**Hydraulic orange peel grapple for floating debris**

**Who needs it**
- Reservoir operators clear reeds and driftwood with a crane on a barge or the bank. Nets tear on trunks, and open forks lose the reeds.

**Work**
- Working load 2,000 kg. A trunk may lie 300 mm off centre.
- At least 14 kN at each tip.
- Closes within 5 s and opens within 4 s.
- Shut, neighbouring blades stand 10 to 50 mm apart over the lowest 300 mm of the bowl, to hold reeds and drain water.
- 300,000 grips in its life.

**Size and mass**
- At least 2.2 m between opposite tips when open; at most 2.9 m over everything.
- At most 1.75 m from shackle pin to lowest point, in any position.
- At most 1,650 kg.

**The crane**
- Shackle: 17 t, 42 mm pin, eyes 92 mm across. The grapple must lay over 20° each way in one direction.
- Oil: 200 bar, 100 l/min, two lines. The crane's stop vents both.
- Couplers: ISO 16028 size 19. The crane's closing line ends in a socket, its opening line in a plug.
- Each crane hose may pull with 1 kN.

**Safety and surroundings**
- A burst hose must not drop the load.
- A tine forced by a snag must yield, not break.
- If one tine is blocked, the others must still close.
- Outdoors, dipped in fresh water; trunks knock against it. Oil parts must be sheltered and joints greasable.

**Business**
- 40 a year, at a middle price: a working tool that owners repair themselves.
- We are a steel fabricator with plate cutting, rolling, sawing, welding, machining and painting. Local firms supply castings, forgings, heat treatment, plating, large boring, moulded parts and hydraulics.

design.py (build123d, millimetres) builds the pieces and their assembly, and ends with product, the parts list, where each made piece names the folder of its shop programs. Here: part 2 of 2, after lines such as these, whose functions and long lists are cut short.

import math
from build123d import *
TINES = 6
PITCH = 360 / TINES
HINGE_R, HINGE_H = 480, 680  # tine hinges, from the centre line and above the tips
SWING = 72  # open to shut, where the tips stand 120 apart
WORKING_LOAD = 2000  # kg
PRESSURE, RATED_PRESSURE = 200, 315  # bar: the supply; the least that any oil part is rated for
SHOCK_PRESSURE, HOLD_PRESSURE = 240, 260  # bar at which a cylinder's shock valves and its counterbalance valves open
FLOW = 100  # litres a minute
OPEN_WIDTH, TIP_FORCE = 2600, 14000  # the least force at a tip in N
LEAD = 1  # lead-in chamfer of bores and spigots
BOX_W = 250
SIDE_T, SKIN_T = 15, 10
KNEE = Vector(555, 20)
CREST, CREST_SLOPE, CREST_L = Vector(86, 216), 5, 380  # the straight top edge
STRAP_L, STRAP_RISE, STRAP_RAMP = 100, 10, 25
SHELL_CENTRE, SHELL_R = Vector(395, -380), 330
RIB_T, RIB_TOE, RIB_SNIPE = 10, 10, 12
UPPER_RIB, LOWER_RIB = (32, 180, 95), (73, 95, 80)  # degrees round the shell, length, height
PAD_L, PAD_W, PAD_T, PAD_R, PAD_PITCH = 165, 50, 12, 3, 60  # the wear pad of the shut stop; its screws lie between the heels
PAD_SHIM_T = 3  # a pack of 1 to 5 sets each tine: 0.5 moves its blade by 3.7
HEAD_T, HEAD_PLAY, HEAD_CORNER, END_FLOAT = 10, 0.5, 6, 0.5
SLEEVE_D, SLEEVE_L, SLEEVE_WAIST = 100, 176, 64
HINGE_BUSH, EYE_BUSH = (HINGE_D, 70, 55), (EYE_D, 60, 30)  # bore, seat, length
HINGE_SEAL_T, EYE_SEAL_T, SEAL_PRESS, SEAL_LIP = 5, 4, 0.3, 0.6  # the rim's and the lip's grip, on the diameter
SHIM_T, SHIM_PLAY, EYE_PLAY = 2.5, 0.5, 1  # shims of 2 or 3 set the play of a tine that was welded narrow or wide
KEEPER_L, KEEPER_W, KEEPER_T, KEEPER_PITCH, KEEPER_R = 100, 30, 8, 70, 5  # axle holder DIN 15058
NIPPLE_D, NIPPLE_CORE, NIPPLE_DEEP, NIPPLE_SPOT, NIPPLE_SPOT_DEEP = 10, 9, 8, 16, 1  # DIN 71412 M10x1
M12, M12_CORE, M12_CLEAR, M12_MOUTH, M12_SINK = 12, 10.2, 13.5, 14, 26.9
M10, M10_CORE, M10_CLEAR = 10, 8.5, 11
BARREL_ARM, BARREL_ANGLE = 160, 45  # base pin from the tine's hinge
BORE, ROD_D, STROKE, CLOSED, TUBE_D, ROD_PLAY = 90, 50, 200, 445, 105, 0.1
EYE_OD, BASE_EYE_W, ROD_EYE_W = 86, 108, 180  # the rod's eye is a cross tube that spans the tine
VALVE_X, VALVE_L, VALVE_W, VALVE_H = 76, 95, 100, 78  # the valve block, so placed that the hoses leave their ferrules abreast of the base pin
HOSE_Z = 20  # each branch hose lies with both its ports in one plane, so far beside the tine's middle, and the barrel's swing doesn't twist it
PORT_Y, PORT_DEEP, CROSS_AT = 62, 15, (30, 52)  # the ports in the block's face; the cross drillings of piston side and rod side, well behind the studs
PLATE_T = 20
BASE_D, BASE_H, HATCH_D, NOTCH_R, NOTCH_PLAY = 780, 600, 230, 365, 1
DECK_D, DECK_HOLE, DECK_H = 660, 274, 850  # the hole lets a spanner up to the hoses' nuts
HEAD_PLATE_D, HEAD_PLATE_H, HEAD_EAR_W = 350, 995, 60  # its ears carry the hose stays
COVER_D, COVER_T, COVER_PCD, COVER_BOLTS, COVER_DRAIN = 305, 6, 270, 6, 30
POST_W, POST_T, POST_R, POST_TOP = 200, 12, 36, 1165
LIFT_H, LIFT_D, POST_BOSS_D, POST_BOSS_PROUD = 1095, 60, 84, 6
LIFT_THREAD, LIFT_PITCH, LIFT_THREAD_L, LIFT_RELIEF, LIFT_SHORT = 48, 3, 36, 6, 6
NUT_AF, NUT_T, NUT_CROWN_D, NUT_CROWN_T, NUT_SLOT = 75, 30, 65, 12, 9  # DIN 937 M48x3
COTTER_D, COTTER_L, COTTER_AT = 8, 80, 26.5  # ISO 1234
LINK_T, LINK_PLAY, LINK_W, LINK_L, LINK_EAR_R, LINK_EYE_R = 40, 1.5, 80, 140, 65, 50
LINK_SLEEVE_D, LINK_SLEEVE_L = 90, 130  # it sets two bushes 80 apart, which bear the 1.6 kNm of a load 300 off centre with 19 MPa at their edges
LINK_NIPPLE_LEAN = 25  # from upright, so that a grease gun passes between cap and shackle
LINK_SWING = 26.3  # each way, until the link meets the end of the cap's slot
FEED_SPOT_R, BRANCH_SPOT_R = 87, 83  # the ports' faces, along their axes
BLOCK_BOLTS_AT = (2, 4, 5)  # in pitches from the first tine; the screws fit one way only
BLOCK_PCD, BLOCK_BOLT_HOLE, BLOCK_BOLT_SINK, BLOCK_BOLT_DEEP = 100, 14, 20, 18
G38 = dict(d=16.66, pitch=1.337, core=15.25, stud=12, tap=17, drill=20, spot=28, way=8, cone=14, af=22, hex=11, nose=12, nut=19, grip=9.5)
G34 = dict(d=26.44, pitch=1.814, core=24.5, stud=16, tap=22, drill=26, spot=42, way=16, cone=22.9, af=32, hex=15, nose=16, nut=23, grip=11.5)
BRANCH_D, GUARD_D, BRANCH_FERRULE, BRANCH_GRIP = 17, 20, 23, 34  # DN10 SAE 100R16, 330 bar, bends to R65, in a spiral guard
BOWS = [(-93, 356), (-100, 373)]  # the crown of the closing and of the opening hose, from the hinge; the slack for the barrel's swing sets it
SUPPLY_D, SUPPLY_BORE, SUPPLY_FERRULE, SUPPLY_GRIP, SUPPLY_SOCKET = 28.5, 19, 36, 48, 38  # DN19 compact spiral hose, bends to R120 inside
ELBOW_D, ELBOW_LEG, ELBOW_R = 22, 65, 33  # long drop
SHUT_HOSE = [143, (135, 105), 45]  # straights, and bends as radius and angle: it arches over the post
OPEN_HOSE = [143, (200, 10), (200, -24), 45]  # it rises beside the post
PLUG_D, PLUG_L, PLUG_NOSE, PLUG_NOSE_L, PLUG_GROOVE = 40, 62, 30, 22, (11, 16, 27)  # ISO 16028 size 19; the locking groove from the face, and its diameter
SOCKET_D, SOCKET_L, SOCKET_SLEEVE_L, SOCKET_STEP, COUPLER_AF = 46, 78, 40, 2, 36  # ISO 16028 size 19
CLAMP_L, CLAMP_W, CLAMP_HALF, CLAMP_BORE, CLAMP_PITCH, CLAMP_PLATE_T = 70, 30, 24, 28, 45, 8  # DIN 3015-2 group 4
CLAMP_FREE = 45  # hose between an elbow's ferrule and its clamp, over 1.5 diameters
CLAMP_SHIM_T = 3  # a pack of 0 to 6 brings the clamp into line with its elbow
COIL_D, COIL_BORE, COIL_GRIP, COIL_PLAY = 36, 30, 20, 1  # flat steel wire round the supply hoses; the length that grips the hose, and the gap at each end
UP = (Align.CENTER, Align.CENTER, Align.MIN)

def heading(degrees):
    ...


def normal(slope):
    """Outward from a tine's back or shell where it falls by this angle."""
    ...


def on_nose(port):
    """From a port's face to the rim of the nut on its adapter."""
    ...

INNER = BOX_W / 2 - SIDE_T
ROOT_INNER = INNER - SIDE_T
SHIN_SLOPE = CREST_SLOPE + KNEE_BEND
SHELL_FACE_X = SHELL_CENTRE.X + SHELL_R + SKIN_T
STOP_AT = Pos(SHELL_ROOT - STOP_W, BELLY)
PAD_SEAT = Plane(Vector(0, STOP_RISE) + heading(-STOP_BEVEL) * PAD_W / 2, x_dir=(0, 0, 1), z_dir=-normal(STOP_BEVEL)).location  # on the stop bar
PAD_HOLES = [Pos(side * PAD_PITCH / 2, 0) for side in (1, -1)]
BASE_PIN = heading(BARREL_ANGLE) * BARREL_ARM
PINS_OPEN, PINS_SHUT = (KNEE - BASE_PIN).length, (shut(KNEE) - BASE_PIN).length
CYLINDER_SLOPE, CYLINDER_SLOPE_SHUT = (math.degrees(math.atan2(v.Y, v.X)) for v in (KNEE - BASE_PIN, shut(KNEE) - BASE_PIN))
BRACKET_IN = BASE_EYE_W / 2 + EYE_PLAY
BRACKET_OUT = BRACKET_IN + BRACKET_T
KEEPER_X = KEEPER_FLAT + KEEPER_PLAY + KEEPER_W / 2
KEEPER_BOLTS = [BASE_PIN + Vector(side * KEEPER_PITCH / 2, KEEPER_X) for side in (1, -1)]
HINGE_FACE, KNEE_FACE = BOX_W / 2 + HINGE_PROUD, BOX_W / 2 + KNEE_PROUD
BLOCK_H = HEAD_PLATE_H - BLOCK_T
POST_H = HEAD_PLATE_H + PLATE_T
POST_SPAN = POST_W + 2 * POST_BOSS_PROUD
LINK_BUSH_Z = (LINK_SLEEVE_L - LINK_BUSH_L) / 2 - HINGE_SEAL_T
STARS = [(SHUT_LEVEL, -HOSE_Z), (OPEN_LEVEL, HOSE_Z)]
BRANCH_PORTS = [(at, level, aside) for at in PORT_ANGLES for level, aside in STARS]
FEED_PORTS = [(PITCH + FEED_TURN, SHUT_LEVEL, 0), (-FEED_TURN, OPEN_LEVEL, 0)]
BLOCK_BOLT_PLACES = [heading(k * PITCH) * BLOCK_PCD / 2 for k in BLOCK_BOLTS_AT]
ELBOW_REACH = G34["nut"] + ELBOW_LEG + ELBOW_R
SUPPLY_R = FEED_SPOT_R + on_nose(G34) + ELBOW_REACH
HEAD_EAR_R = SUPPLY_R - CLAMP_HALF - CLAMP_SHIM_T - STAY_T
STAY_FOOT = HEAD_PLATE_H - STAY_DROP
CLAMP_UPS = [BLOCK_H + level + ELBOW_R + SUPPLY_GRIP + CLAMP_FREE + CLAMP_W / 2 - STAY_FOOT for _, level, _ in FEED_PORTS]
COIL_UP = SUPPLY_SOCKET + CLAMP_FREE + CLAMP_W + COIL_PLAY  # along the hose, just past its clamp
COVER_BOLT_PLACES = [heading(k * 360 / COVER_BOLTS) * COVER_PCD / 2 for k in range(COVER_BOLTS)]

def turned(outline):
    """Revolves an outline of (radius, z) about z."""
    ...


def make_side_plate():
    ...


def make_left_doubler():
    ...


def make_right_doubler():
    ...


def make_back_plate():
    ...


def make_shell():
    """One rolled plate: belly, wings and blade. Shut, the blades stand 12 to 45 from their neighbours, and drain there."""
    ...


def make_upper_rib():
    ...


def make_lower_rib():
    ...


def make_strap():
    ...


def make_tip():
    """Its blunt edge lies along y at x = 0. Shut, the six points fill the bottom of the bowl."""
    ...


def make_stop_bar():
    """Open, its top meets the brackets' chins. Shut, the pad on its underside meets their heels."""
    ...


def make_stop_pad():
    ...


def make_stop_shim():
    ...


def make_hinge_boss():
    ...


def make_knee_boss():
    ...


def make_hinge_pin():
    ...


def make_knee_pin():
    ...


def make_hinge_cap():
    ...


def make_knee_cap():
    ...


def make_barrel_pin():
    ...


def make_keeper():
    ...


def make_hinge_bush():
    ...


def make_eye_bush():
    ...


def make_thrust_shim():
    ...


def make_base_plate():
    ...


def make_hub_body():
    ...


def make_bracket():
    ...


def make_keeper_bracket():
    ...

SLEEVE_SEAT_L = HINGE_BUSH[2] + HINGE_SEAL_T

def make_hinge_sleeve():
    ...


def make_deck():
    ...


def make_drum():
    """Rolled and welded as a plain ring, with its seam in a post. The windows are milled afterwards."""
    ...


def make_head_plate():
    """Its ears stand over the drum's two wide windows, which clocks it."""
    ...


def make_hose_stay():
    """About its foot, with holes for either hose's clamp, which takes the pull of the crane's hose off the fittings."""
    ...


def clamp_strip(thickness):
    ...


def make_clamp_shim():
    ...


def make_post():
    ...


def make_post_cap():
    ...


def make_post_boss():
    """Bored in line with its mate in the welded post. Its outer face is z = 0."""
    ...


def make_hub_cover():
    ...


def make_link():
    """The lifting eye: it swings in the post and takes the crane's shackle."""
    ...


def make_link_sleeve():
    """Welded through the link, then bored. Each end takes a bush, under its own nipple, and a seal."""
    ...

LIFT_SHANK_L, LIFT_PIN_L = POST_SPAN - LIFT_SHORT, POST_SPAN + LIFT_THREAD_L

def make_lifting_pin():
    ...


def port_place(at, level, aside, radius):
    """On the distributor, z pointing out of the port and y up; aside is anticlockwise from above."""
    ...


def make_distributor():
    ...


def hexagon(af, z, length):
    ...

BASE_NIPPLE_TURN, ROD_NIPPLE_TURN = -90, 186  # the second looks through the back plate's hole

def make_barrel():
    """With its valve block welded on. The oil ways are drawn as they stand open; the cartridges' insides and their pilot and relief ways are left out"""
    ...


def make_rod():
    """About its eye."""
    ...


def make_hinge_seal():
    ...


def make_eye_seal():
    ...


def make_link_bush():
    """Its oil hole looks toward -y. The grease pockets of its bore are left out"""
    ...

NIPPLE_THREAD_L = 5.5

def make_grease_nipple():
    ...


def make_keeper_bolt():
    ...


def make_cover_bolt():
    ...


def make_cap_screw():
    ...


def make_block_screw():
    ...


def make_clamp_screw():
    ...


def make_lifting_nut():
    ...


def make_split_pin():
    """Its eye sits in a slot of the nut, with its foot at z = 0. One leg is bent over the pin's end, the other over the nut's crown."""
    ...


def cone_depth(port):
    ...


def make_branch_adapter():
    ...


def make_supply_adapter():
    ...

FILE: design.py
def swivel_nut(port):
    way, grip, lip = port["way"] / 2, port["grip"], 0.6
    tip = grip - cone_depth(port) + lip / math.tan(math.radians(30))
    with BuildPart(mode=Mode.PRIVATE) as nut:
        add(hexagon(port["af"], 0, port["nut"]))
        add(turned([(0, 0), (port["d"] / 2, 0), (port["d"] / 2, grip), (port["cone"] / 2, grip), (way + lip, tip), (way, tip), (way, port["nut"]), (0, port["nut"])]), mode=Mode.SUBTRACT)
    return nut.part


def ferrule(d, length, way, hose, socket):
    r = d / 2
    with BuildPart(mode=Mode.PRIVATE) as part:
        add(turned([(way / 2, 0), (r - 3, 0), (r - 3, 4), (r - 1, 4), (r, 5), (r, 0.4 * length), (r - 0.6, 0.45 * length), (r - 0.6, 0.7 * length), (r, 0.75 * length), (r, length - 1),
                    (r - 1, length), (hose / 2, length), (hose / 2, length - socket), (way / 2, length - socket)]))
    return part.part


def make_hose_end():
    with BuildPart() as end:
        add(swivel_nut(G38))
        with Locations((0, 0, G38["nut"])):
            add(ferrule(BRANCH_FERRULE, BRANCH_GRIP, G38["way"], BRANCH_D + 0.2, 4))
    return end.part


def make_supply_elbow():
    """Its nut lies along z, and it turns toward +y."""
    nut = G34["nut"]
    with BuildPart() as elbow:
        add(swivel_nut(G34))
        with BuildLine(Plane.ZY) as path:
            Line((nut, 0), (nut + ELBOW_LEG, 0))
            JernArc((nut + ELBOW_LEG, 0), (1, 0), ELBOW_R, 90)
        with BuildSketch(Plane.XY.offset(nut)):
            Circle(ELBOW_D / 2)
            Circle(G34["way"] / 2, mode=Mode.SUBTRACT)
        sweep(path=path.line)
        with Locations(Location((0, ELBOW_R, ELBOW_REACH), (-90, 0, 0))):
            add(ferrule(SUPPLY_FERRULE, SUPPLY_GRIP, G34["way"], SUPPLY_D, SUPPLY_SOCKET))
    return elbow.part


def hose_path(runs):
    """Up along z from the origin, bending toward -x."""
    with BuildLine(mode=Mode.PRIVATE) as path:
        at, way = Vector(0, 0), Vector(0, 1)
        for run in runs:
            edge = JernArc(at, way, *run) if isinstance(run, tuple) else Line(at, at + way * run)
            at, way = edge @ 1, edge % 1
    return Plane.XZ * path.wire(), Plane(Plane.XZ.from_local_coords(at), z_dir=Plane.XZ.from_local_coords(way)).location


def supply_hose(runs):
    with BuildPart() as hose:
        with BuildSketch():
            Circle(SUPPLY_D / 2)
            Circle(SUPPLY_BORE / 2, mode=Mode.SUBTRACT)
        sweep(path=hose_path(runs)[0])
    return hose.part


def make_closing_hose():
    return supply_hose(SHUT_HOSE)


def make_opening_hose():
    return supply_hose(OPEN_HOSE)


def hose_coil(runs):
    """From the clamp to the coupler, drawn as a plain tube. Its first turns grip the hose."""
    first, *bends, last = runs
    hose, middle = SUPPLY_D / 2, (COIL_D + COIL_BORE) / 4
    with BuildPart() as coil:
        add(turned([(hose, 0), (middle, 0), (middle, COIL_GRIP), (hose, COIL_GRIP)]))
        with BuildSketch():
            Circle(COIL_D / 2)
            Circle(COIL_BORE / 2, mode=Mode.SUBTRACT)
        sweep(path=hose_path([first - COIL_UP, *bends, last - SUPPLY_SOCKET - COIL_PLAY])[0])
    return coil.part


def make_closing_coil():
    return hose_coil(SHUT_HOSE)


def make_opening_coil():
    return hose_coil(OPEN_HOSE)


def make_foot_coil():
    """From the elbow to the clamp, drawn as a plain tube. It grips the hose all along."""
    hose, r, length = SUPPLY_D / 2, COIL_D / 2, CLAMP_FREE - 2 * COIL_PLAY
    with BuildPart() as coil:
        add(turned([(hose, 0), (r, 0), (r, length), (hose, length)]))
    return coil.part


def coupler(outline):
    """The hose ends at z = 0, inside the ferrule; the outline runs on from the hexagon to the flat face."""
    start = SUPPLY_GRIP - SUPPLY_SOCKET
    with BuildPart() as part:
        with Locations(Location((0, 0, start), (180, 0, 0))):
            add(ferrule(SUPPLY_FERRULE, SUPPLY_GRIP, G34["way"], SUPPLY_D, SUPPLY_SOCKET))
        add(hexagon(COUPLER_AF, start, G34["hex"]))
        with Locations((0, 0, start + G34["hex"])):
            add(turned([(0, 0), *outline, (0, outline[-1][1])]))
        Cylinder(G34["way"] / 2, start + G34["hex"] + outline[-1][1], align=UP, mode=Mode.SUBTRACT)
    return part.part


def make_coupler():
    """The plug, on the closing hose."""
    body, nose, (near, far, groove) = PLUG_D / 2, PLUG_NOSE / 2, PLUG_GROOVE
    return coupler([(body, 0), (body, PLUG_L - PLUG_NOSE_L), (nose, PLUG_L - PLUG_NOSE_L), (nose, PLUG_L - far), (groove / 2, PLUG_L - far + LEAD),
                    (groove / 2, PLUG_L - near - LEAD), (nose, PLUG_L - near), (nose, PLUG_L - LEAD), (nose - LEAD, PLUG_L)])


def make_coupler_socket():
    """The socket, on the opening hose: the crane's two hoses can't be crossed."""
    sleeve, body = SOCKET_D / 2, SOCKET_D / 2 - SOCKET_STEP
    return coupler([(body, 0), (body, SOCKET_L - SOCKET_SLEEVE_L), (sleeve, SOCKET_L - SOCKET_SLEEVE_L), (sleeve, SOCKET_L - LEAD), (sleeve - LEAD, SOCKET_L)])


def make_clamp_half():
    """The hose lies along y in its top face."""
    with BuildPart() as half:
        Box(CLAMP_L, CLAMP_W, CLAMP_HALF, align=UP)
        with GridLocations(CLAMP_PITCH, 0, 2, 1):
            Hole(M10_CLEAR / 2)
        with Locations(Location((0, 0, CLAMP_HALF), (90, 0, 0))):
            Cylinder(CLAMP_BORE / 2, CLAMP_W, mode=Mode.SUBTRACT)
    return half.part


def make_clamp_plate():
    return clamp_strip(CLAMP_PLATE_T)


# ---------------------------------------------------------------- Places

FLIP = Rot(0, 180, 0)
ARMS = [Rot(0, 0, k * PITCH) * Pos(HINGE_R, 0, HINGE_H) * Rot(90, 0, 0) for k in range(TINES)]
BARRELS = [arm * Location(BASE_PIN, CYLINDER_SLOPE) for arm in ARMS]
RODS = [arm * Location(KNEE, CYLINDER_SLOPE) for arm in ARMS]
KNEES = [arm * Pos(KNEE) for arm in ARMS]
BLOCK = Pos(0, 0, BLOCK_H)
LIFT = Plane((0, 0, LIFT_H), x_dir=(0, -1, 0), z_dir=(-1, 0, 0)).location
LINK_SLEEVE = LIFT * Rot(0, 0, 180 - LINK_NIPPLE_LEAN)
PADS = [arm * STOP_AT * PAD_SEAT for arm in ARMS]
BRANCHES = [BLOCK * port_place(*port, BRANCH_SPOT_R) for port in BRANCH_PORTS]
FEEDS = [BLOCK * port_place(*port, FEED_SPOT_R) for port in FEED_PORTS]
CYLINDER_PORTS = [barrel * Location((VALVE_X, PORT_Y, side * HOSE_Z), (0, -90, 0)) for barrel in BARRELS for side in (1, -1)]
ELBOWS = [feed * Pos(0, 0, on_nose(G34)) for feed in FEEDS]
STAYS = [port_place(at, STAY_FOOT, 0, HEAD_EAR_R) for at, *_ in FEED_PORTS]
CLAMPS = [stay * Pos(0, up, SUPPLY_R - HEAD_EAR_R) for stay, up in zip(STAYS, CLAMP_UPS)]
HOSES = [Pos((elbow * Pos(0, ELBOW_R + SUPPLY_GRIP - SUPPLY_SOCKET, ELBOW_REACH)).position) for elbow in ELBOWS]
COUPLERS = [hose * hose_path(runs)[1] for hose, runs in zip(HOSES, (SHUT_HOSE, OPEN_HOSE))]


def both(frames, z):
    """In each frame, a copy at z and its mate facing the other way."""
    return [frame * turn * Pos(0, 0, z) for frame in frames for turn in (Location(), FLIP)]


def rib_places(degrees):
    foot = SHELL_CENTRE + normal(degrees) * (SHELL_R + SKIN_T)
    return [arm * Plane(foot + Vector(0, 0, side * BOX_W / 2), x_dir=(0, 0, side), z_dir=heading(-degrees) * -side).location * Pos(0, 0, -RIB_T / 2)
            for arm in ARMS for side in (1, -1)]


def nipple_place(d, turn=0):
    return Rot(0, 0, turn) * Location((0, NIPPLE_SPOT_DEEP - d / 2, 0), (90, 0, 0))


def at(frame, *point):
    return tuple(round(v, 3) for v in (frame * Pos(*point)).position)


def way(frame, *direction):
    return tuple(round(v, 6) for v in (frame * Pos(*direction)).position - frame.position)


if __name__ == "__main__":
    side_plate, back_plate, shell, strap, tip, stop_bar = make_side_plate(), make_back_plate(), make_shell(), make_strap(), make_tip(), make_stop_bar()
    upper_rib, lower_rib, hinge_boss, knee_boss = make_upper_rib(), make_lower_rib(), make_hinge_boss(), make_knee_boss()
    hinge_pin, knee_pin, barrel_pin, hinge_cap, knee_cap, keeper = make_hinge_pin(), make_knee_pin(), make_barrel_pin(), make_hinge_cap(), make_knee_cap(), make_keeper()
    plain_bracket, keeper_bracket, sleeve, post_boss, stay = make_bracket(), make_keeper_bracket(), make_hinge_sleeve(), make_post_boss(), make_hose_stay()
    left_doubler, right_doubler, stop_pad, stop_shim = make_left_doubler(), make_right_doubler(), make_stop_pad(), make_stop_shim()
    hinge_bush, eye_bush, link_bush, shim = make_hinge_bush(), make_eye_bush(), make_link_bush(), make_thrust_shim()
    barrel, rod, hinge_seal, eye_seal, nipple = make_barrel(), make_rod(), make_hinge_seal(), make_eye_seal(), make_grease_nipple()
    cap_screw, keeper_bolt, cover_bolt, block_screw = make_cap_screw(), make_keeper_bolt(), make_cover_bolt(), make_block_screw()
    branch_adapter, supply_adapter, hose_end, elbow = make_branch_adapter(), make_supply_adapter(), make_hose_end(), make_supply_elbow()
    clamp_half, clamp_plate, clamp_shim, clamp_screw, foot_coil = make_clamp_half(), make_clamp_plate(), make_clamp_shim(), make_clamp_screw(), make_foot_coil()
    HINGE_CAPS, KNEE_CAPS = ([pivot * FLIP * Pos(0, 0, face - HEAD_T + END_FLOAT) for pivot in pivots] for pivots, face in ((ARMS, HINGE_FACE), (KNEES, KNEE_FACE)))
    STRAP_AT = Plane(CREST + heading(-CREST_SLOPE) * STRAP_L / 2 + normal(CREST_SLOPE) * STRAP_RISE, x_dir=heading(-CREST_SLOPE), z_dir=normal(CREST_SLOPE)).location
    TIP_AT = Plane((SHELL_FACE_X, -HINGE_H, 0), x_dir=(0, 1, 0), z_dir=(1, 0, 0)).location
    assembly = Compound(children=[
        LIFT * Pos(0, 0, -LINK_T / 2) * make_link(),  # Link-1
        LINK_SLEEVE * make_link_sleeve(),  # Link sleeve-1
        *[place * link_bush for place in both([LINK_SLEEVE], LINK_BUSH_Z)],  # Link bush
        LIFT * Pos(0, 0, POST_SPAN / 2) * make_lifting_pin(),  # Lifting pin-1
        LIFT * FLIP * Pos(0, 0, POST_SPAN / 2) * make_lifting_nut(),  # Lifting nut-1
        LIFT * Plane((0, LIFT_THREAD / 2 - 1, -POST_SPAN / 2 - COTTER_AT), x_dir=(0, 0, -1), z_dir=(0, 1, 0)).location * make_split_pin(),  # Split pin-1
        Pos(0, 0, BASE_H) * make_base_plate(),  # Base plate-1
        Pos(0, 0, BASE_H + PLATE_T) * make_hub_body(),  # Hub body-1
        Pos(0, 0, DECK_H) * make_deck(),  # Deck-1
        Pos(0, 0, DECK_H + PLATE_T) * make_drum(),  # Drum-1
        Pos(0, 0, HEAD_PLATE_H) * make_head_plate(),  # Head plate-1
        Pos(0, 0, POST_H) * make_post(),  # Post-1
        Pos(0, 0, POST_TOP - POST_T) * make_post_cap(),  # Post cap-1
        *[place * post_boss for place in both([LIFT], POST_SPAN / 2)],  # Post boss
        *[place * stay for place in STAYS],  # Hose stay
        *[arm * Pos(0, 0, -BRACKET_OUT) * plain_bracket for arm in ARMS],  # Bracket
        *[arm * Pos(0, 0, BRACKET_IN) * keeper_bracket for arm in ARMS],  # Keeper bracket
        *[arm * sleeve for arm in ARMS],  # Hinge sleeve
        *[place * hinge_bush for place in both(ARMS, SLEEVE_L / 2 - SLEEVE_SEAT_L)],  # Hinge bush
        *[place * hinge_seal for place in both(ARMS, SLEEVE_L / 2 - HINGE_SEAL_T)],  # Hinge seal
        *[place * hinge_seal for place in both([LINK_SLEEVE], LINK_SLEEVE_L / 2 - HINGE_SEAL_T)],  # Hinge seal
        *[place * shim for place in both(ARMS, SLEEVE_L / 2 + SHIM_PLAY)],  # Thrust shim
        Pos(0, 0, BASE_H - COVER_T) * make_hub_cover(),  # Hub cover-1
        *[Pos(0, 0, BASE_H - COVER_T) * Pos(place) * FLIP * cover_bolt for place in COVER_BOLT_PLACES],  # Cover bolt
        BLOCK * make_distributor(),  # Distributor-1
        *[BLOCK * Pos(0, 0, BLOCK_BOLT_DEEP) * Pos(place) * FLIP * block_screw for place in BLOCK_BOLT_PLACES],  # Block screw
        *[place * branch_adapter for place in BRANCHES + CYLINDER_PORTS],  # Branch adapter
        *[place * supply_adapter for place in FEEDS],  # Supply adapter
        *[place * elbow for place in ELBOWS],  # Supply elbow
        HOSES[0] * make_closing_hose(),  # Closing hose-1
        HOSES[1] * make_opening_hose(),  # Opening hose-1
        HOSES[0] * Pos(0, 0, COIL_UP) * make_closing_coil(),  # Closing coil-1
        HOSES[1] * Pos(0, 0, COIL_UP) * make_opening_coil(),  # Opening coil-1
        *[place * Pos(0, 0, SUPPLY_SOCKET + COIL_PLAY) * foot_coil for place in HOSES],  # Foot coil
        COUPLERS[0] * make_coupler(),  # Coupler-1
        COUPLERS[1] * make_coupler_socket(),  # Coupler socket-1
        *[clamp * Pos(0, 0, -CLAMP_HALF - CLAMP_SHIM_T) * clamp_shim for clamp in CLAMPS],  # Clamp shim
        *[place * clamp_half for place in both(CLAMPS, -CLAMP_HALF)],  # Clamp half
        *[clamp * Pos(0, 0, CLAMP_HALF) * clamp_plate for clamp in CLAMPS],  # Clamp plate
        *[clamp * Pos(side * CLAMP_PITCH / 2, 0, CLAMP_HALF + CLAMP_PLATE_T) * clamp_screw for clamp in CLAMPS for side in (1, -1)],  # Clamp screw
        *[place * Pos(0, 0, on_nose(G38)) * hose_end for place in BRANCHES + CYLINDER_PORTS],  # Hose end
        *[place * barrel for place in BARRELS],  # Barrel
        *[place * rod for place in RODS],  # Rod
        *[place * eye_bush for place in both(BARRELS, BASE_EYE_W / 2 - EYE_SEAL_T - EYE_BUSH[2])],  # Eye bush
        *[place * eye_bush for place in both(RODS, ROD_EYE_W / 2 - EYE_SEAL_T - EYE_BUSH[2])],  # Eye bush
        *[place * eye_seal for place in both(BARRELS, BASE_EYE_W / 2 - EYE_SEAL_T)],  # Eye seal
        *[place * eye_seal for place in both(RODS, ROD_EYE_W / 2 - EYE_SEAL_T)],  # Eye seal
        *[arm * nipple_place(SLEEVE_D) * nipple for arm in ARMS],  # Grease nipple
        *[place * nipple_place(EYE_OD, BASE_NIPPLE_TURN) * nipple for place in BARRELS],  # Grease nipple
        *[place * nipple_place(EYE_OD, ROD_NIPPLE_TURN) * nipple for place in RODS],  # Grease nipple
        *[place * nipple_place(LINK_SLEEVE_D) * nipple for place in both([LINK_SLEEVE], LINK_BUSH_Z)],  # Grease nipple
        *[arm * Location(BASE_PIN, -90) * barrel_pin for arm in ARMS],  # Barrel pin
        *[arm * Location(BASE_PIN, -90) * Pos(-KEEPER_X, 0, BRACKET_OUT) * keeper for arm in ARMS],  # Keeper
        *[arm * Pos(place) * Pos(0, 0, BRACKET_OUT + KEEPER_T) * keeper_bolt for arm in ARMS for place in KEEPER_BOLTS],  # Keeper bolt
        *[arm * Pos(0, 0, z) * side_plate for arm in ARMS for z in (INNER, -BOX_W / 2)],  # Side plate
        *[arm * Pos(0, 0, ROOT_INNER) * right_doubler for arm in ARMS],  # Right doubler
        *[arm * Pos(0, 0, -INNER) * left_doubler for arm in ARMS],  # Left doubler
        *[arm * shell for arm in ARMS],  # Shell
        *[arm * back_plate for arm in ARMS],  # Back plate
        *[arm * STRAP_AT * strap for arm in ARMS],  # Strap
        *[arm * TIP_AT * tip for arm in ARMS],  # Tip
        *[arm * STOP_AT * stop_bar for arm in ARMS],  # Stop bar
        *[place * stop_shim for place in PADS],  # Stop shim
        *[place * Pos(0, 0, PAD_SHIM_T) * stop_pad for place in PADS],  # Stop pad
        *[place * upper_rib for place in rib_places(UPPER_RIB[0])],  # Upper rib
        *[place * lower_rib for place in rib_places(LOWER_RIB[0])],  # Lower rib
        *[place * hinge_boss for place in both(ARMS, HINGE_FACE)],  # Hinge boss
        *[place * knee_boss for place in both(KNEES, KNEE_FACE)],  # Knee boss
        *[arm * Pos(0, 0, HINGE_FACE - HEAD_T) * hinge_pin for arm in ARMS],  # Hinge pin
        *[knee * Pos(0, 0, KNEE_FACE - HEAD_T) * knee_pin for knee in KNEES],  # Knee pin
        *[place * hinge_cap for place in HINGE_CAPS],  # Hinge cap
        *[place * knee_cap for place in KNEE_CAPS],  # Knee cap
        *[place * Pos(0, 0, HEAD_T) * cap_screw for place in HINGE_CAPS + KNEE_CAPS],  # Cap screw
        *[pad * hole * Pos(0, 0, PAD_SHIM_T + PAD_T) * cap_screw for pad in PADS for hole in PAD_HOLES],  # Cap screw
    ])

    # ------------------------------------------------------------ Product
    RED, S355, WEAR = "#a8222e paint", "structural steel S355", "wear steel 450 HB"
    PUSH = PRESSURE / 10 * math.pi / 4 * BORE ** 2
    ROD_SPEED = FLOW * 1e6 / 60 / TINES / (math.pi / 4 * BORE ** 2)
    # A cylinder maker supplies it with these eyes, its valve block and its pipe, without bushes.
    CYLINDER = (f"hydraulic cylinder {BORE}/{ROD_D} x {STROKE}, double-acting, cushioned, {RATED_PRESSURE} bar, G3/8 ports, "
                f"with welded-on block: double counterbalance valve (3:1, set to {HOLD_PRESSURE} bar) "
                f"and two direct-acting shock valves (set to {SHOCK_PRESSURE} bar), each from a chamber to the other chamber's line")
    SUPPLY = "hydraulic hose assembly DN19 ISO 18752, G3/4 long-drop swivel elbow and ISO 16028 flat-face quick coupler, 350 bar, in guards of coiled flat steel wire"
    CLAMP = f"heavy pipe clamp DIN 3015-2 group 4, {CLAMP_BORE} mm, two halves and cover plate"

    def made(name, material=S355, finish=RED, **more):
        return {name: {"folder": name.lower().replace(" ", "_"), "material": material, "finish": finish, **more}}

    def bought(name, what, grams, *threads, material="steel", finish="zinc steel", **more):
        return {name: {"bought": what, "material": material, "finish": finish, "grams": grams, **({"threads": list(threads)} if threads else {}), **more}}

    def thread(male, d, pitch, start, end, frame=Location()):
        return {"male": male, "d": d, "pitch": pitch, "from": at(frame, 0, 0, start), "to": at(frame, 0, 0, end)}

    def stud_adapter(name, size, port, grams):
        return bought(name, f"male adapter G{size} x G{size}, 60 degree cone, captive seal, 350 bar", grams,
                      thread(True, port["d"], port["pitch"], -port["stud"], 0), thread(True, port["d"], port["pitch"], port["hex"], port["hex"] + port["nose"]))

    def nut_thread(port):
        return thread(False, port["d"], port["pitch"], 0, port["grip"])

    def one(name, k):
        return f"{name}-{k + 1}"

    def two(name, k):
        return [f"{name}-{2 * k + 1}", f"{name}-{2 * k + 2}"]

    def put(copies, frame=Location(), direction=(0, 0, 1), travel=60):
        return {"put": [copies] if isinstance(copies, str) else copies, "from": way(frame, *direction), "travel": travel}

    def from_both_sides(name, k, frame, travel):
        return [put(copy, frame, (0, 0, side), travel) for copy, side in zip(two(name, k), (1, -1))]

    def fork(k):
        return [one("Keeper bracket", k), one("Bracket", k)]

    EACH = range(TINES)
    SUPPLIES = [["Supply elbow-1", "Closing hose-1", "Coupler-1", "Closing coil-1", "Foot coil-1"],
                ["Supply elbow-2", "Opening hose-1", "Coupler socket-1", "Opening coil-1", "Foot coil-2"]]

    def doublers(k):
        return [one("Right doubler", k), one("Left doubler", k)]

    def tine_welds(k):
        shell, (left, right) = one("Shell", k), two("Side plate", k)
        return [*[[one(name, k), side] for name in ("Shell", "Back plate", "Strap", "Tip") for side in (left, right)],
                *[[plate, other] for plate, side, hub in zip(doublers(k), (left, right), two("Hinge boss", k)) for other in (side, hub, shell, one("Stop bar", k))],
                *[[copy, side] for name in ("Hinge boss", "Knee boss", "Upper rib", "Lower rib") for copy, side in zip(two(name, k), (left, right))],
                *[[copy, shell] for copy in (one("Tip", k), one("Stop bar", k), *two("Upper rib", k), *two("Lower rib", k))]]

    hub_welds = [["Hub body-1", "Base plate-1"], ["Deck-1", "Hub body-1"], ["Drum-1", "Deck-1"], ["Head plate-1", "Drum-1"], ["Post-1", "Head plate-1"],
                 ["Post cap-1", "Post-1"], ["Post boss-1", "Post-1"], ["Post boss-2", "Post-1"], ["Hose stay-1", "Head plate-1"], ["Hose stay-2", "Head plate-1"], ["Link sleeve-1", "Link-1"],
                 *[[copy, other] for k in EACH for copy in fork(k) for other in (one("Hinge sleeve", k), "Base plate-1", "Hub body-1", "Deck-1")]]
    presses = [*[[copy, "Link sleeve-1"] for copy in two("Link bush", 0) + two("Hinge seal", TINES)],
               *[[copy, one("Hinge sleeve", k)] for k in EACH for name in ("Hinge bush", "Hinge seal") for copy in two(name, k)],
               *[[copy, one(eye, k)] for k in EACH for eye, first in (("Barrel", 0), ("Rod", TINES)) for name in ("Eye bush", "Eye seal") for copy in two(name, first + k)]]

    LINK_NIPPLES = [one("Grease nipple", 3 * TINES + n) for n in range(2)]
    bodies = {"link": ["Link-1", "Link sleeve-1", *two("Link bush", 0), *two("Hinge seal", TINES), *LINK_NIPPLES]}

    for k in EACH:
        bodies[f"tine {k + 1}"] = [*[one(name, k) for name in ("Shell", "Back plate", "Strap", "Tip", "Stop bar", "Stop shim", "Stop pad", "Hinge pin", "Knee pin", "Hinge cap", "Knee cap", "Cap screw")],
                                   one("Cap screw", TINES + k), *two("Cap screw", TINES + k), *doublers(k),
                                   *[copy for name in ("Side plate", "Upper rib", "Lower rib", "Hinge boss", "Knee boss", "Thrust shim") for copy in two(name, k)]]
        bodies[f"barrel {k + 1}"] = [one("Barrel", k), *two("Eye bush", k), *two("Eye seal", k), one("Grease nipple", TINES + k), *two("Branch adapter", TINES + k), *two("Hose end", TINES + k)]
        bodies[f"rod {k + 1}"] = [one("Rod", k), *two("Eye bush", TINES + k), *two("Eye seal", TINES + k), one("Grease nipple", 2 * TINES + k)]
    bodies["hub"] = [one(name, k) for name, count in {
        "Lifting pin": 1, "Lifting nut": 1, "Split pin": 1, "Base plate": 1, "Hub body": 1, "Deck": 1, "Drum": 1, "Head plate": 1, "Post": 1, "Post cap": 1, "Post boss": 2,
        "Bracket": TINES, "Keeper bracket": TINES, "Hinge sleeve": TINES, "Hinge bush": 2 * TINES, "Hinge seal": 2 * TINES, "Grease nipple": TINES, "Barrel pin": TINES, "Keeper": TINES,
        "Keeper bolt": 2 * TINES, "Hub cover": 1, "Cover bolt": COVER_BOLTS, "Distributor": 1, "Block screw": len(BLOCK_BOLTS_AT),
        "Branch adapter": 2 * TINES, "Hose end": 2 * TINES, "Supply adapter": 2, "Supply elbow": 2, "Closing hose": 1, "Opening hose": 1, "Closing coil": 1, "Opening coil": 1, "Foot coil": 2, "Coupler": 1, "Coupler socket": 1,
        "Hose stay": 2, "Clamp shim": 2, "Clamp half": 4, "Clamp plate": 2, "Clamp screw": 4}.items() for k in range(count)]

    def tine_steps(k):
        """Welded in a jig whose two mandrels hold the bosses, then line-bored at hinge and knee; the shims go in once it is painted."""
        arm, out = ARMS[k], normal(SHIN_SLOPE)
        cheeks = [{"group": f"cheek {n}", "steps": [{"put": [f"Side plate-{n}"]}, put([f"Hinge boss-{n}", f"Knee boss-{n}"], arm, (0, 0, -side), 50), put(plate, arm, (0, 0, -side), 30)]}
                  for n, side, plate in zip((2 * k + 1, 2 * k + 2), (1, -1), doublers(k))]
        return {"group": f"tine {k + 1}", "steps": [
            {"put": [one("Shell", k)]}, put(one("Stop bar", k), arm, (-1, 0, 0)), put(one("Tip", k), arm, (1, 0, 0)),
            *cheeks, *[put("@" + cheek["group"], arm, (0, 0, side), 320) for cheek, side in zip(cheeks, (1, -1))],
            put(two("Upper rib", k), arm, normal(UPPER_RIB[0]), 150), put(two("Lower rib", k), arm, normal(LOWER_RIB[0]), 150),
            put(one("Back plate", k), arm, out, 100), put(one("Strap", k), arm, normal(CREST_SLOPE), 40),
            *[put(copy, arm, (0, 0, -side), 20) for copy, side in zip(two("Thrust shim", k), (1, -1))]]}

    def fork_steps(k):
        """Welded with a mandrel through the barrel pin's holes. Its bush seats are bored next, while it still fits the mill."""
        return {"group": f"fork {k + 1}", "steps": [{"put": [one("Hinge sleeve", k)]}, *[put(copy, ARMS[k], (0, 0, side), 50) for copy, side in zip(fork(k), (1, -1))]]}

    def supply_steps(n):
        inner, outer = two("Clamp half", n)
        return [put(one("Supply adapter", n), FEEDS[n], travel=110), put(one("Clamp shim", n), CLAMPS[n]), put(inner, CLAMPS[n]), put(SUPPLIES[n], FEEDS[n], travel=90),
                put(outer, CLAMPS[n]), put(one("Clamp plate", n), CLAMPS[n]), put(two("Clamp screw", n), CLAMPS[n], travel=80)]

    def cylinder_steps(k):
        frame = BARRELS[k]
        return {"group": f"cylinder {k + 1}", "steps": [
            {"put": [one("Barrel", k), one("Rod", k)]},
            *[step for name in ("Eye bush", "Eye seal") for first in (0, TINES) for step in from_both_sides(name, first + k, frame, 50)],
            put(one("Grease nipple", TINES + k), frame, (-1, 0, 0), 20), put(one("Grease nipple", 2 * TINES + k), frame, heading(ROD_NIPPLE_TURN - 90), 20),
            put(two("Branch adapter", TINES + k), frame, (-1, 0, 0), 30), put(two("Hose end", TINES + k), frame, (-1, 0, 0), 30)]}

    def pin_steps(k, name, screw):
        return [put(one(f"{name} pin", k), ARMS[k], (0, 0, 1), 2 * HINGE_FACE), put(one(f"{name} cap", k), ARMS[k], (0, 0, -1), 30), put(one("Cap screw", screw), ARMS[k], (0, 0, -1), 50)]

    BELOW, OUTWARD = (0, 0, -1), (1, 0, 0)
    order = [
        {"put": ["Base plate-1"]}, put("Hub body-1"),
        *[step for k in EACH for step in (fork_steps(k), put(f"@fork {k + 1}", travel=300))],
        put("Deck-1"), put("Drum-1"),
        # The head is welded aside, with a mandrel through its bosses, so that its plate can be drilled from below.
        {"group": "head", "steps": [{"put": ["Post-1"]}, *from_both_sides("Post boss", 0, LIFT, 100), put("Post cap-1"), put("Head plate-1", direction=BELOW),
                                    *[put(one("Hose stay", n), clamp) for n, clamp in enumerate(CLAMPS)]]}, put("@head"),
        *[tine_steps(k) for k in EACH],
        *[step for k in EACH for step in (*from_both_sides("Hinge bush", k, ARMS[k], 70), *from_both_sides("Hinge seal", k, ARMS[k], 20), put(one("Grease nipple", k), direction=BELOW, travel=20))],
        put("Distributor-1", direction=BELOW, travel=420), put([one("Block screw", n) for n in range(len(BLOCK_BOLTS_AT))], direction=BELOW, travel=140),
        # A socket reaches each adapter through the drum. The nuts are drawn up from the hatch, the upper before the lower, or by crowfoot through a window.
        *supply_steps(0), *supply_steps(1),
        *[put(one(name, n), port, travel=100) for n, port in enumerate(BRANCHES) for name in ("Branch adapter", "Hose end")],
        *[step for k in EACH for step in (cylinder_steps(k), put(f"@cylinder {k + 1}", BARRELS[k], OUTWARD, 150), put(one("Barrel pin", k), ARMS[k], travel=190),
                                          put(one("Keeper", k), ARMS[k], (0, 1, 0), 30), put(two("Keeper bolt", k), ARMS[k], travel=35))],
        *[step for k in (0, 3, 1, 4, 2, 5) for step in (put(f"@tine {k + 1}", BARRELS[k], OUTWARD, 750), *pin_steps(k, "Hinge", k), *pin_steps(k, "Knee", TINES + k))],
        # The shims are chosen so that each shut tip stands 60 from the centre line, and the blades 12 apart.
        *[put(copies, PADS[k], travel=45) for k in EACH for copies in (one("Stop shim", k), one("Stop pad", k), two("Cap screw", TINES + k))],
        put("Hub cover-1", direction=BELOW), put([one("Cover bolt", n) for n in range(COVER_BOLTS)], direction=BELOW, travel=30),
        {"group": "link", "steps": [{"put": ["Link-1"]}, put("Link sleeve-1", LIFT, travel=100), *from_both_sides("Link bush", 0, LIFT, 60),
                                    *from_both_sides("Hinge seal", TINES, LIFT, 20), put(LINK_NIPPLES, LINK_SLEEVE, (0, -1, 0), 20)]}, put("@link", travel=170),
        put("Lifting pin-1", LIFT, travel=260), put("Lifting nut-1", LIFT, BELOW, 40), put("Split pin-1", travel=90)]

    def branch_hose(k, n):
        """It arches in one upright plane, with the slack that the barrel's swing takes."""
        start, end = (ports[2 * k + n] * Pos(0, 0, on_nose(G38) + G38["nut"] + BRANCH_GRIP) for ports in (BRANCHES, CYLINDER_PORTS))
        return {"d": GUARD_D, "finish": "black rubber", "through": [
            ["hub", at(start, 0, 0, 0), way(start, 0, 0, 1)], ["hub", at(ARMS[k], *BOWS[n], -STARS[n][1]), way(ARMS[k], *OUTWARD)],
            [f"barrel {k + 1}", at(end, 0, 0, 0), way(end, 0, 0, -1)]]}

    def all_tines(stroke):
        return {f"cylinder {k + 1}": stroke for k in EACH}

    TRAVEL = round(PINS_SHUT - PINS_OPEN, 2)
    product = {
        "name": "Six-tine hydraulic orange peel grapple",
        "yearly": 40,
        "pieces": {
            **made("Link", finish="zinc steel"), **made("Link sleeve", finish="zinc steel"), **made("Clamp shim", finish="zinc steel"),
            **made("Lifting pin", "alloy steel 42CrMo4", "blackened steel", threads=[thread(True, LIFT_THREAD, LIFT_PITCH, -LIFT_PIN_L, -LIFT_SHANK_L - LIFT_RELIEF)]),
            **made("Base plate"), **made("Hub body"), **made("Deck"), **made("Drum"), **made("Head plate"), **made("Post"), **made("Post cap"), **made("Post boss"),
            **made("Hose stay"), **made("Bracket"), **made("Keeper bracket"), **made("Hinge sleeve"), **made("Hub cover"), **made("Distributor", "steel C45", "zinc steel"),
            **made("Side plate"), **made("Shell", WEAR), **made("Back plate"), **made("Strap"), **made("Tip", WEAR), **made("Stop bar"),
            **made("Left doubler"), **made("Right doubler"), **made("Stop pad", WEAR, "dark grey paint"), **made("Stop shim", finish="zinc steel"),
            **made("Upper rib"), **made("Lower rib"), **made("Hinge boss"), **made("Knee boss"),
            **made("Hinge pin", "alloy steel 42CrMo4", "blackened steel"), **made("Knee pin", "alloy steel 42CrMo4", "blackened steel"),
            **made("Barrel pin", "alloy steel 42CrMo4", "blackened steel"), **made("Hinge cap", finish="dark grey paint"), **made("Knee cap", finish="dark grey paint"),
            **made("Keeper", finish="zinc steel"), **made("Hinge bush", "steel C45", "blackened steel"), **made("Eye bush", "steel C45", "blackened steel"),
            **made("Thrust shim", "stainless spring steel 301", "stainless steel"),
            **bought("Barrel", CYLINDER, 16000, *[thread(False, G38["d"], G38["pitch"], -PORT_DEEP, 0, BARRELS[0].inverse() * port) for port in CYLINDER_PORTS[:2]],
                     thread(False, NIPPLE_D, 1, -NIPPLE_DEEP, 0, nipple_place(EYE_OD, BASE_NIPPLE_TURN)), finish=RED),
            **bought("Rod", CYLINDER, 11000, thread(False, NIPPLE_D, 1, -NIPPLE_DEEP, 0, nipple_place(EYE_OD, ROD_NIPPLE_TURN)), material="steel, hard chromed", finish="chrome"),
            **stud_adapter("Branch adapter", "3/8", G38, 55), **stud_adapter("Supply adapter", "3/4", G34, 150),
            **bought("Hose end", "swaged hose end DN10, G3/8 swivel nut, 330 bar", 113, nut_thread(G38)),
            **bought("Supply elbow", SUPPLY, 430, nut_thread(G34)),
            **bought("Closing hose", SUPPLY, 320, material="rubber NBR with wire braid", finish="black rubber", flexible=True),
            **bought("Opening hose", SUPPLY, 320, material="rubber NBR with wire braid", finish="black rubber", flexible=True),
            **bought("Closing coil", SUPPLY, 650), **bought("Opening coil", SUPPLY, 360), **bought("Foot coil", SUPPLY, 120),
            **bought("Coupler", SUPPLY, 640), **bought("Coupler socket", SUPPLY, 1050),
            **bought("Clamp half", CLAMP, 35, material="PP", finish="black plastic"), **bought("Clamp plate", CLAMP, 120),
            **bought("Hinge seal", "pin dust seal 60 x 70 x 5, NBR on a steel ring", 14, material="rubber NBR", finish="black rubber"),
            **bought("Eye seal", "pin dust seal 50 x 60 x 4, NBR on a steel ring", 10, material="rubber NBR", finish="black rubber"),
            **bought("Link bush", "wrapped bronze bush 60 x 65 x 40 ISO 3547, CuSn8, with grease pockets and oil hole", 165, material="phosphor bronze", finish="bronze"),
            **bought("Grease nipple", "stainless cone-head grease nipple M10x1", 6, thread(True, NIPPLE_D, 1, -NIPPLE_THREAD_L, 0), material="stainless steel", finish="stainless steel"),
            # Keeper bolts, cover bolts, cap screws, clamp screws and block screws go in with medium-strength threadlocker; the castle nut is drawn to 150 Nm.
            **bought("Keeper bolt", "hex flange bolt M12 x 25, class 8.8, zinc plated, DIN 6921", 46, thread(True, M12, 1.75, -3.5, -25)),
            **bought("Cover bolt", "hex flange bolt M10 x 20, class 8.8, zinc plated, DIN 6921", 28, thread(True, M10, 1.5, -3, -20)),
            **bought("Lifting nut", "thin castle nut DIN 937 M48x3, zinc plated", 530, thread(False, LIFT_THREAD, LIFT_PITCH, 0, NUT_T)),
            **bought("Split pin", "opened split pin ISO1234 8 x 80, in a castle nut, zinc-plated steel", 33, material="mild steel", set=True),
            "Cap screw": {"bought": "ISO10642 M12x35", "finish": "blackened steel"}, "Block screw": {"bought": "ISO4762 M12x120"},
            "Clamp screw": {"bought": "ISO4762 M10x70", "finish": "zinc steel"}},
        "bodies": bodies,
        # Welds are MAG fillets, all round and on both sides where the torch reaches. Throat 5: back plate, strap, ribs, post cap, post bosses, hose stays, sleeves, the doublers' rims.
        # Throat 7: shell, tip, stop bar, hinge and knee bosses, brackets, body, drum, post. The body's seam is gouged to a V from both sides and welded through.
        # The bevels round the hinge bosses and at the stop bar's ends are groove welds, filled flush.
        # The thrust shims are bonded with retaining compound.
        "joins": [*[[*pair, "weld"] for pair in hub_welds + [pair for k in EACH for pair in tine_welds(k)]], *[[*pair, "press"] for pair in presses],
                  *[[one("Thrust shim", n), one("Hinge boss", n), "glue"] for n in range(2 * TINES)],
                  *[[hose, end, "crimp"] for first, hose, *others in SUPPLIES for end in (first, *others)]],
        "joints": [
            {"name": "swing", "type": "hinge", "on": "link", "moves": "hub", "at": at(LIFT, 0, 0, 0), "axis": [1, 0, 0], "range": [-LINK_SWING, LINK_SWING], "holds_by": "load"},
            *[joint for k in EACH for joint in (
                {"name": f"tine {k + 1}", "type": "hinge", "on": "hub", "moves": f"tine {k + 1}", "at": at(ARMS[k], 0, 0, 0), "axis": way(ARMS[k], *BELOW), "range": [0, SWING]},
                {"name": f"barrel {k + 1}", "type": "hinge", "on": "hub", "moves": f"barrel {k + 1}", "at": at(BARRELS[k], 0, 0, 0), "axis": way(ARMS[k], *BELOW),
                 "range": [0, round(CYLINDER_SLOPE - CYLINDER_SLOPE_SHUT, 2)]},
                {"name": f"cylinder {k + 1}", "type": "slide", "on": f"barrel {k + 1}", "moves": f"rod {k + 1}", "at": at(RODS[k], 0, 0, 0), "axis": way(RODS[k], *OUTWARD), "range": [0, TRAVEL]})]],
        "loops": [{"between": [f"rod {k + 1}", f"tine {k + 1}"], "at": at(KNEES[k], 0, 0, 0), "axis": way(ARMS[k], *BELOW)} for k in EACH],
        "stops": [*[{"joint": "swing", "at": end, "between": ["Link-1", "Post cap-1"]} for end in (-LINK_SWING, LINK_SWING)],
                  *[{"joint": f"tine {k + 1}", "at": end, "between": [one(name, k), one("Bracket", k)]} for k in EACH for end, name in ((0, "Stop bar"), (SWING, "Stop pad"))]],
        # The ratings are for closing; opening, a cylinder pulls 88 kN at 63 mm/s. Its brake is its own double counterbalance valve, which holds it both ways.
        "drives": [{"joint": f"cylinder {k + 1}", "by": [one("Barrel", k), one("Rod", k)], "rated": round(PUSH, -3), "peak": round(PUSH, -3), "speed": round(ROD_SPEED), "brake": True} for k in EACH],
        "tools": [{"on": one("Tip", k), "at": at(ARMS[k], SHELL_FACE_X, -HINGE_H, 0), "payload_kg": math.ceil(WORKING_LOAD / TINES)} for k in EACH],
        # Supply: oil at 200 bar, 100 l/min, from the crane's power pack and its spring-centred valve; there are no electrics on the grab.
        # Closing: coupler plug, closing hose, lower star of the distributor, six DN10 hoses, the cylinders' valves, piston sides.
        # Opening: coupler socket, opening hose, upper star, six DN10 hoses, the valves (65 bar pilots them open), rod sides; 145 l/min come back.
        # Stop: the crane's button stops the pump and centres its valve, which vents both lines.
        # Each cylinder's counterbalance valves then keep its tine where it is, also if any hose bursts.
        # A tine that is forced gives way at 240 bar, also while the grab closes or opens: its shock valve spills into the other line, which is then open to the tank.
        # Closing against a blocked opening line raises that line to 290 bar; cylinders, hoses, fittings and couplers are all rated above this.
        # A branch hose is 585 long between its ferrules. Shortened by 4 %, it still bends no tighter than R80 and clears base eye, strap and deck by 7 or more.
        "cables": [branch_hose(k, n) for k in EACH for n in (0, 1)],
        "order": order,
        "show": [{"move": all_tines(TRAVEL), "seconds": round(TRAVEL / ROD_SPEED, 1)}, {"move": {"swing": 5}, "seconds": 0.5},
                 {"move": {**all_tines(0), "swing": 0}, "seconds": round(TRAVEL / ROD_SPEED * (1 - (ROD_D / BORE) ** 2), 1)}],
        "digs": [copy for k in EACH for copy in (one("Tip", k), one("Shell", k), one("Back plate", k), *two("Side plate", k), *two("Lower rib", k), *two("Upper rib", k))],
        "carries": [{"on": [one("Shell", k) for k in EACH], "newtons": 10 * WORKING_LOAD}],
        "stands": False,
        "mounted": ["Link-1"],
        "spec": {"grams": 1490000, "size": [OPEN_WIDTH, None, None],
                 "work": [{"drive": "cylinder 1", "by": "fluid", "out": "tine 1", "travel": SWING, "newtons": TIP_FORCE * math.hypot(SHELL_FACE_X, HINGE_H) // 1, "rated": round(PUSH, -3)}],
                 "loads": [{"joint": "tine 1", "newton_metres": round(PUSH * SHOCK_PRESSURE / PRESSURE * BARREL_ARM / 1000, -2)}, {"in": "Distributor-1", "bar": RATED_PRESSURE}],
                 "flows": [{"of": "oil", "bar": PRESSURE, "in": at(COUPLERS[n], 0, 0, PLUG_L), "out": at(BRANCHES[n], 0, 0, G38["hex"]), "bore": G38["way"]} for n in range(2)]},
    }
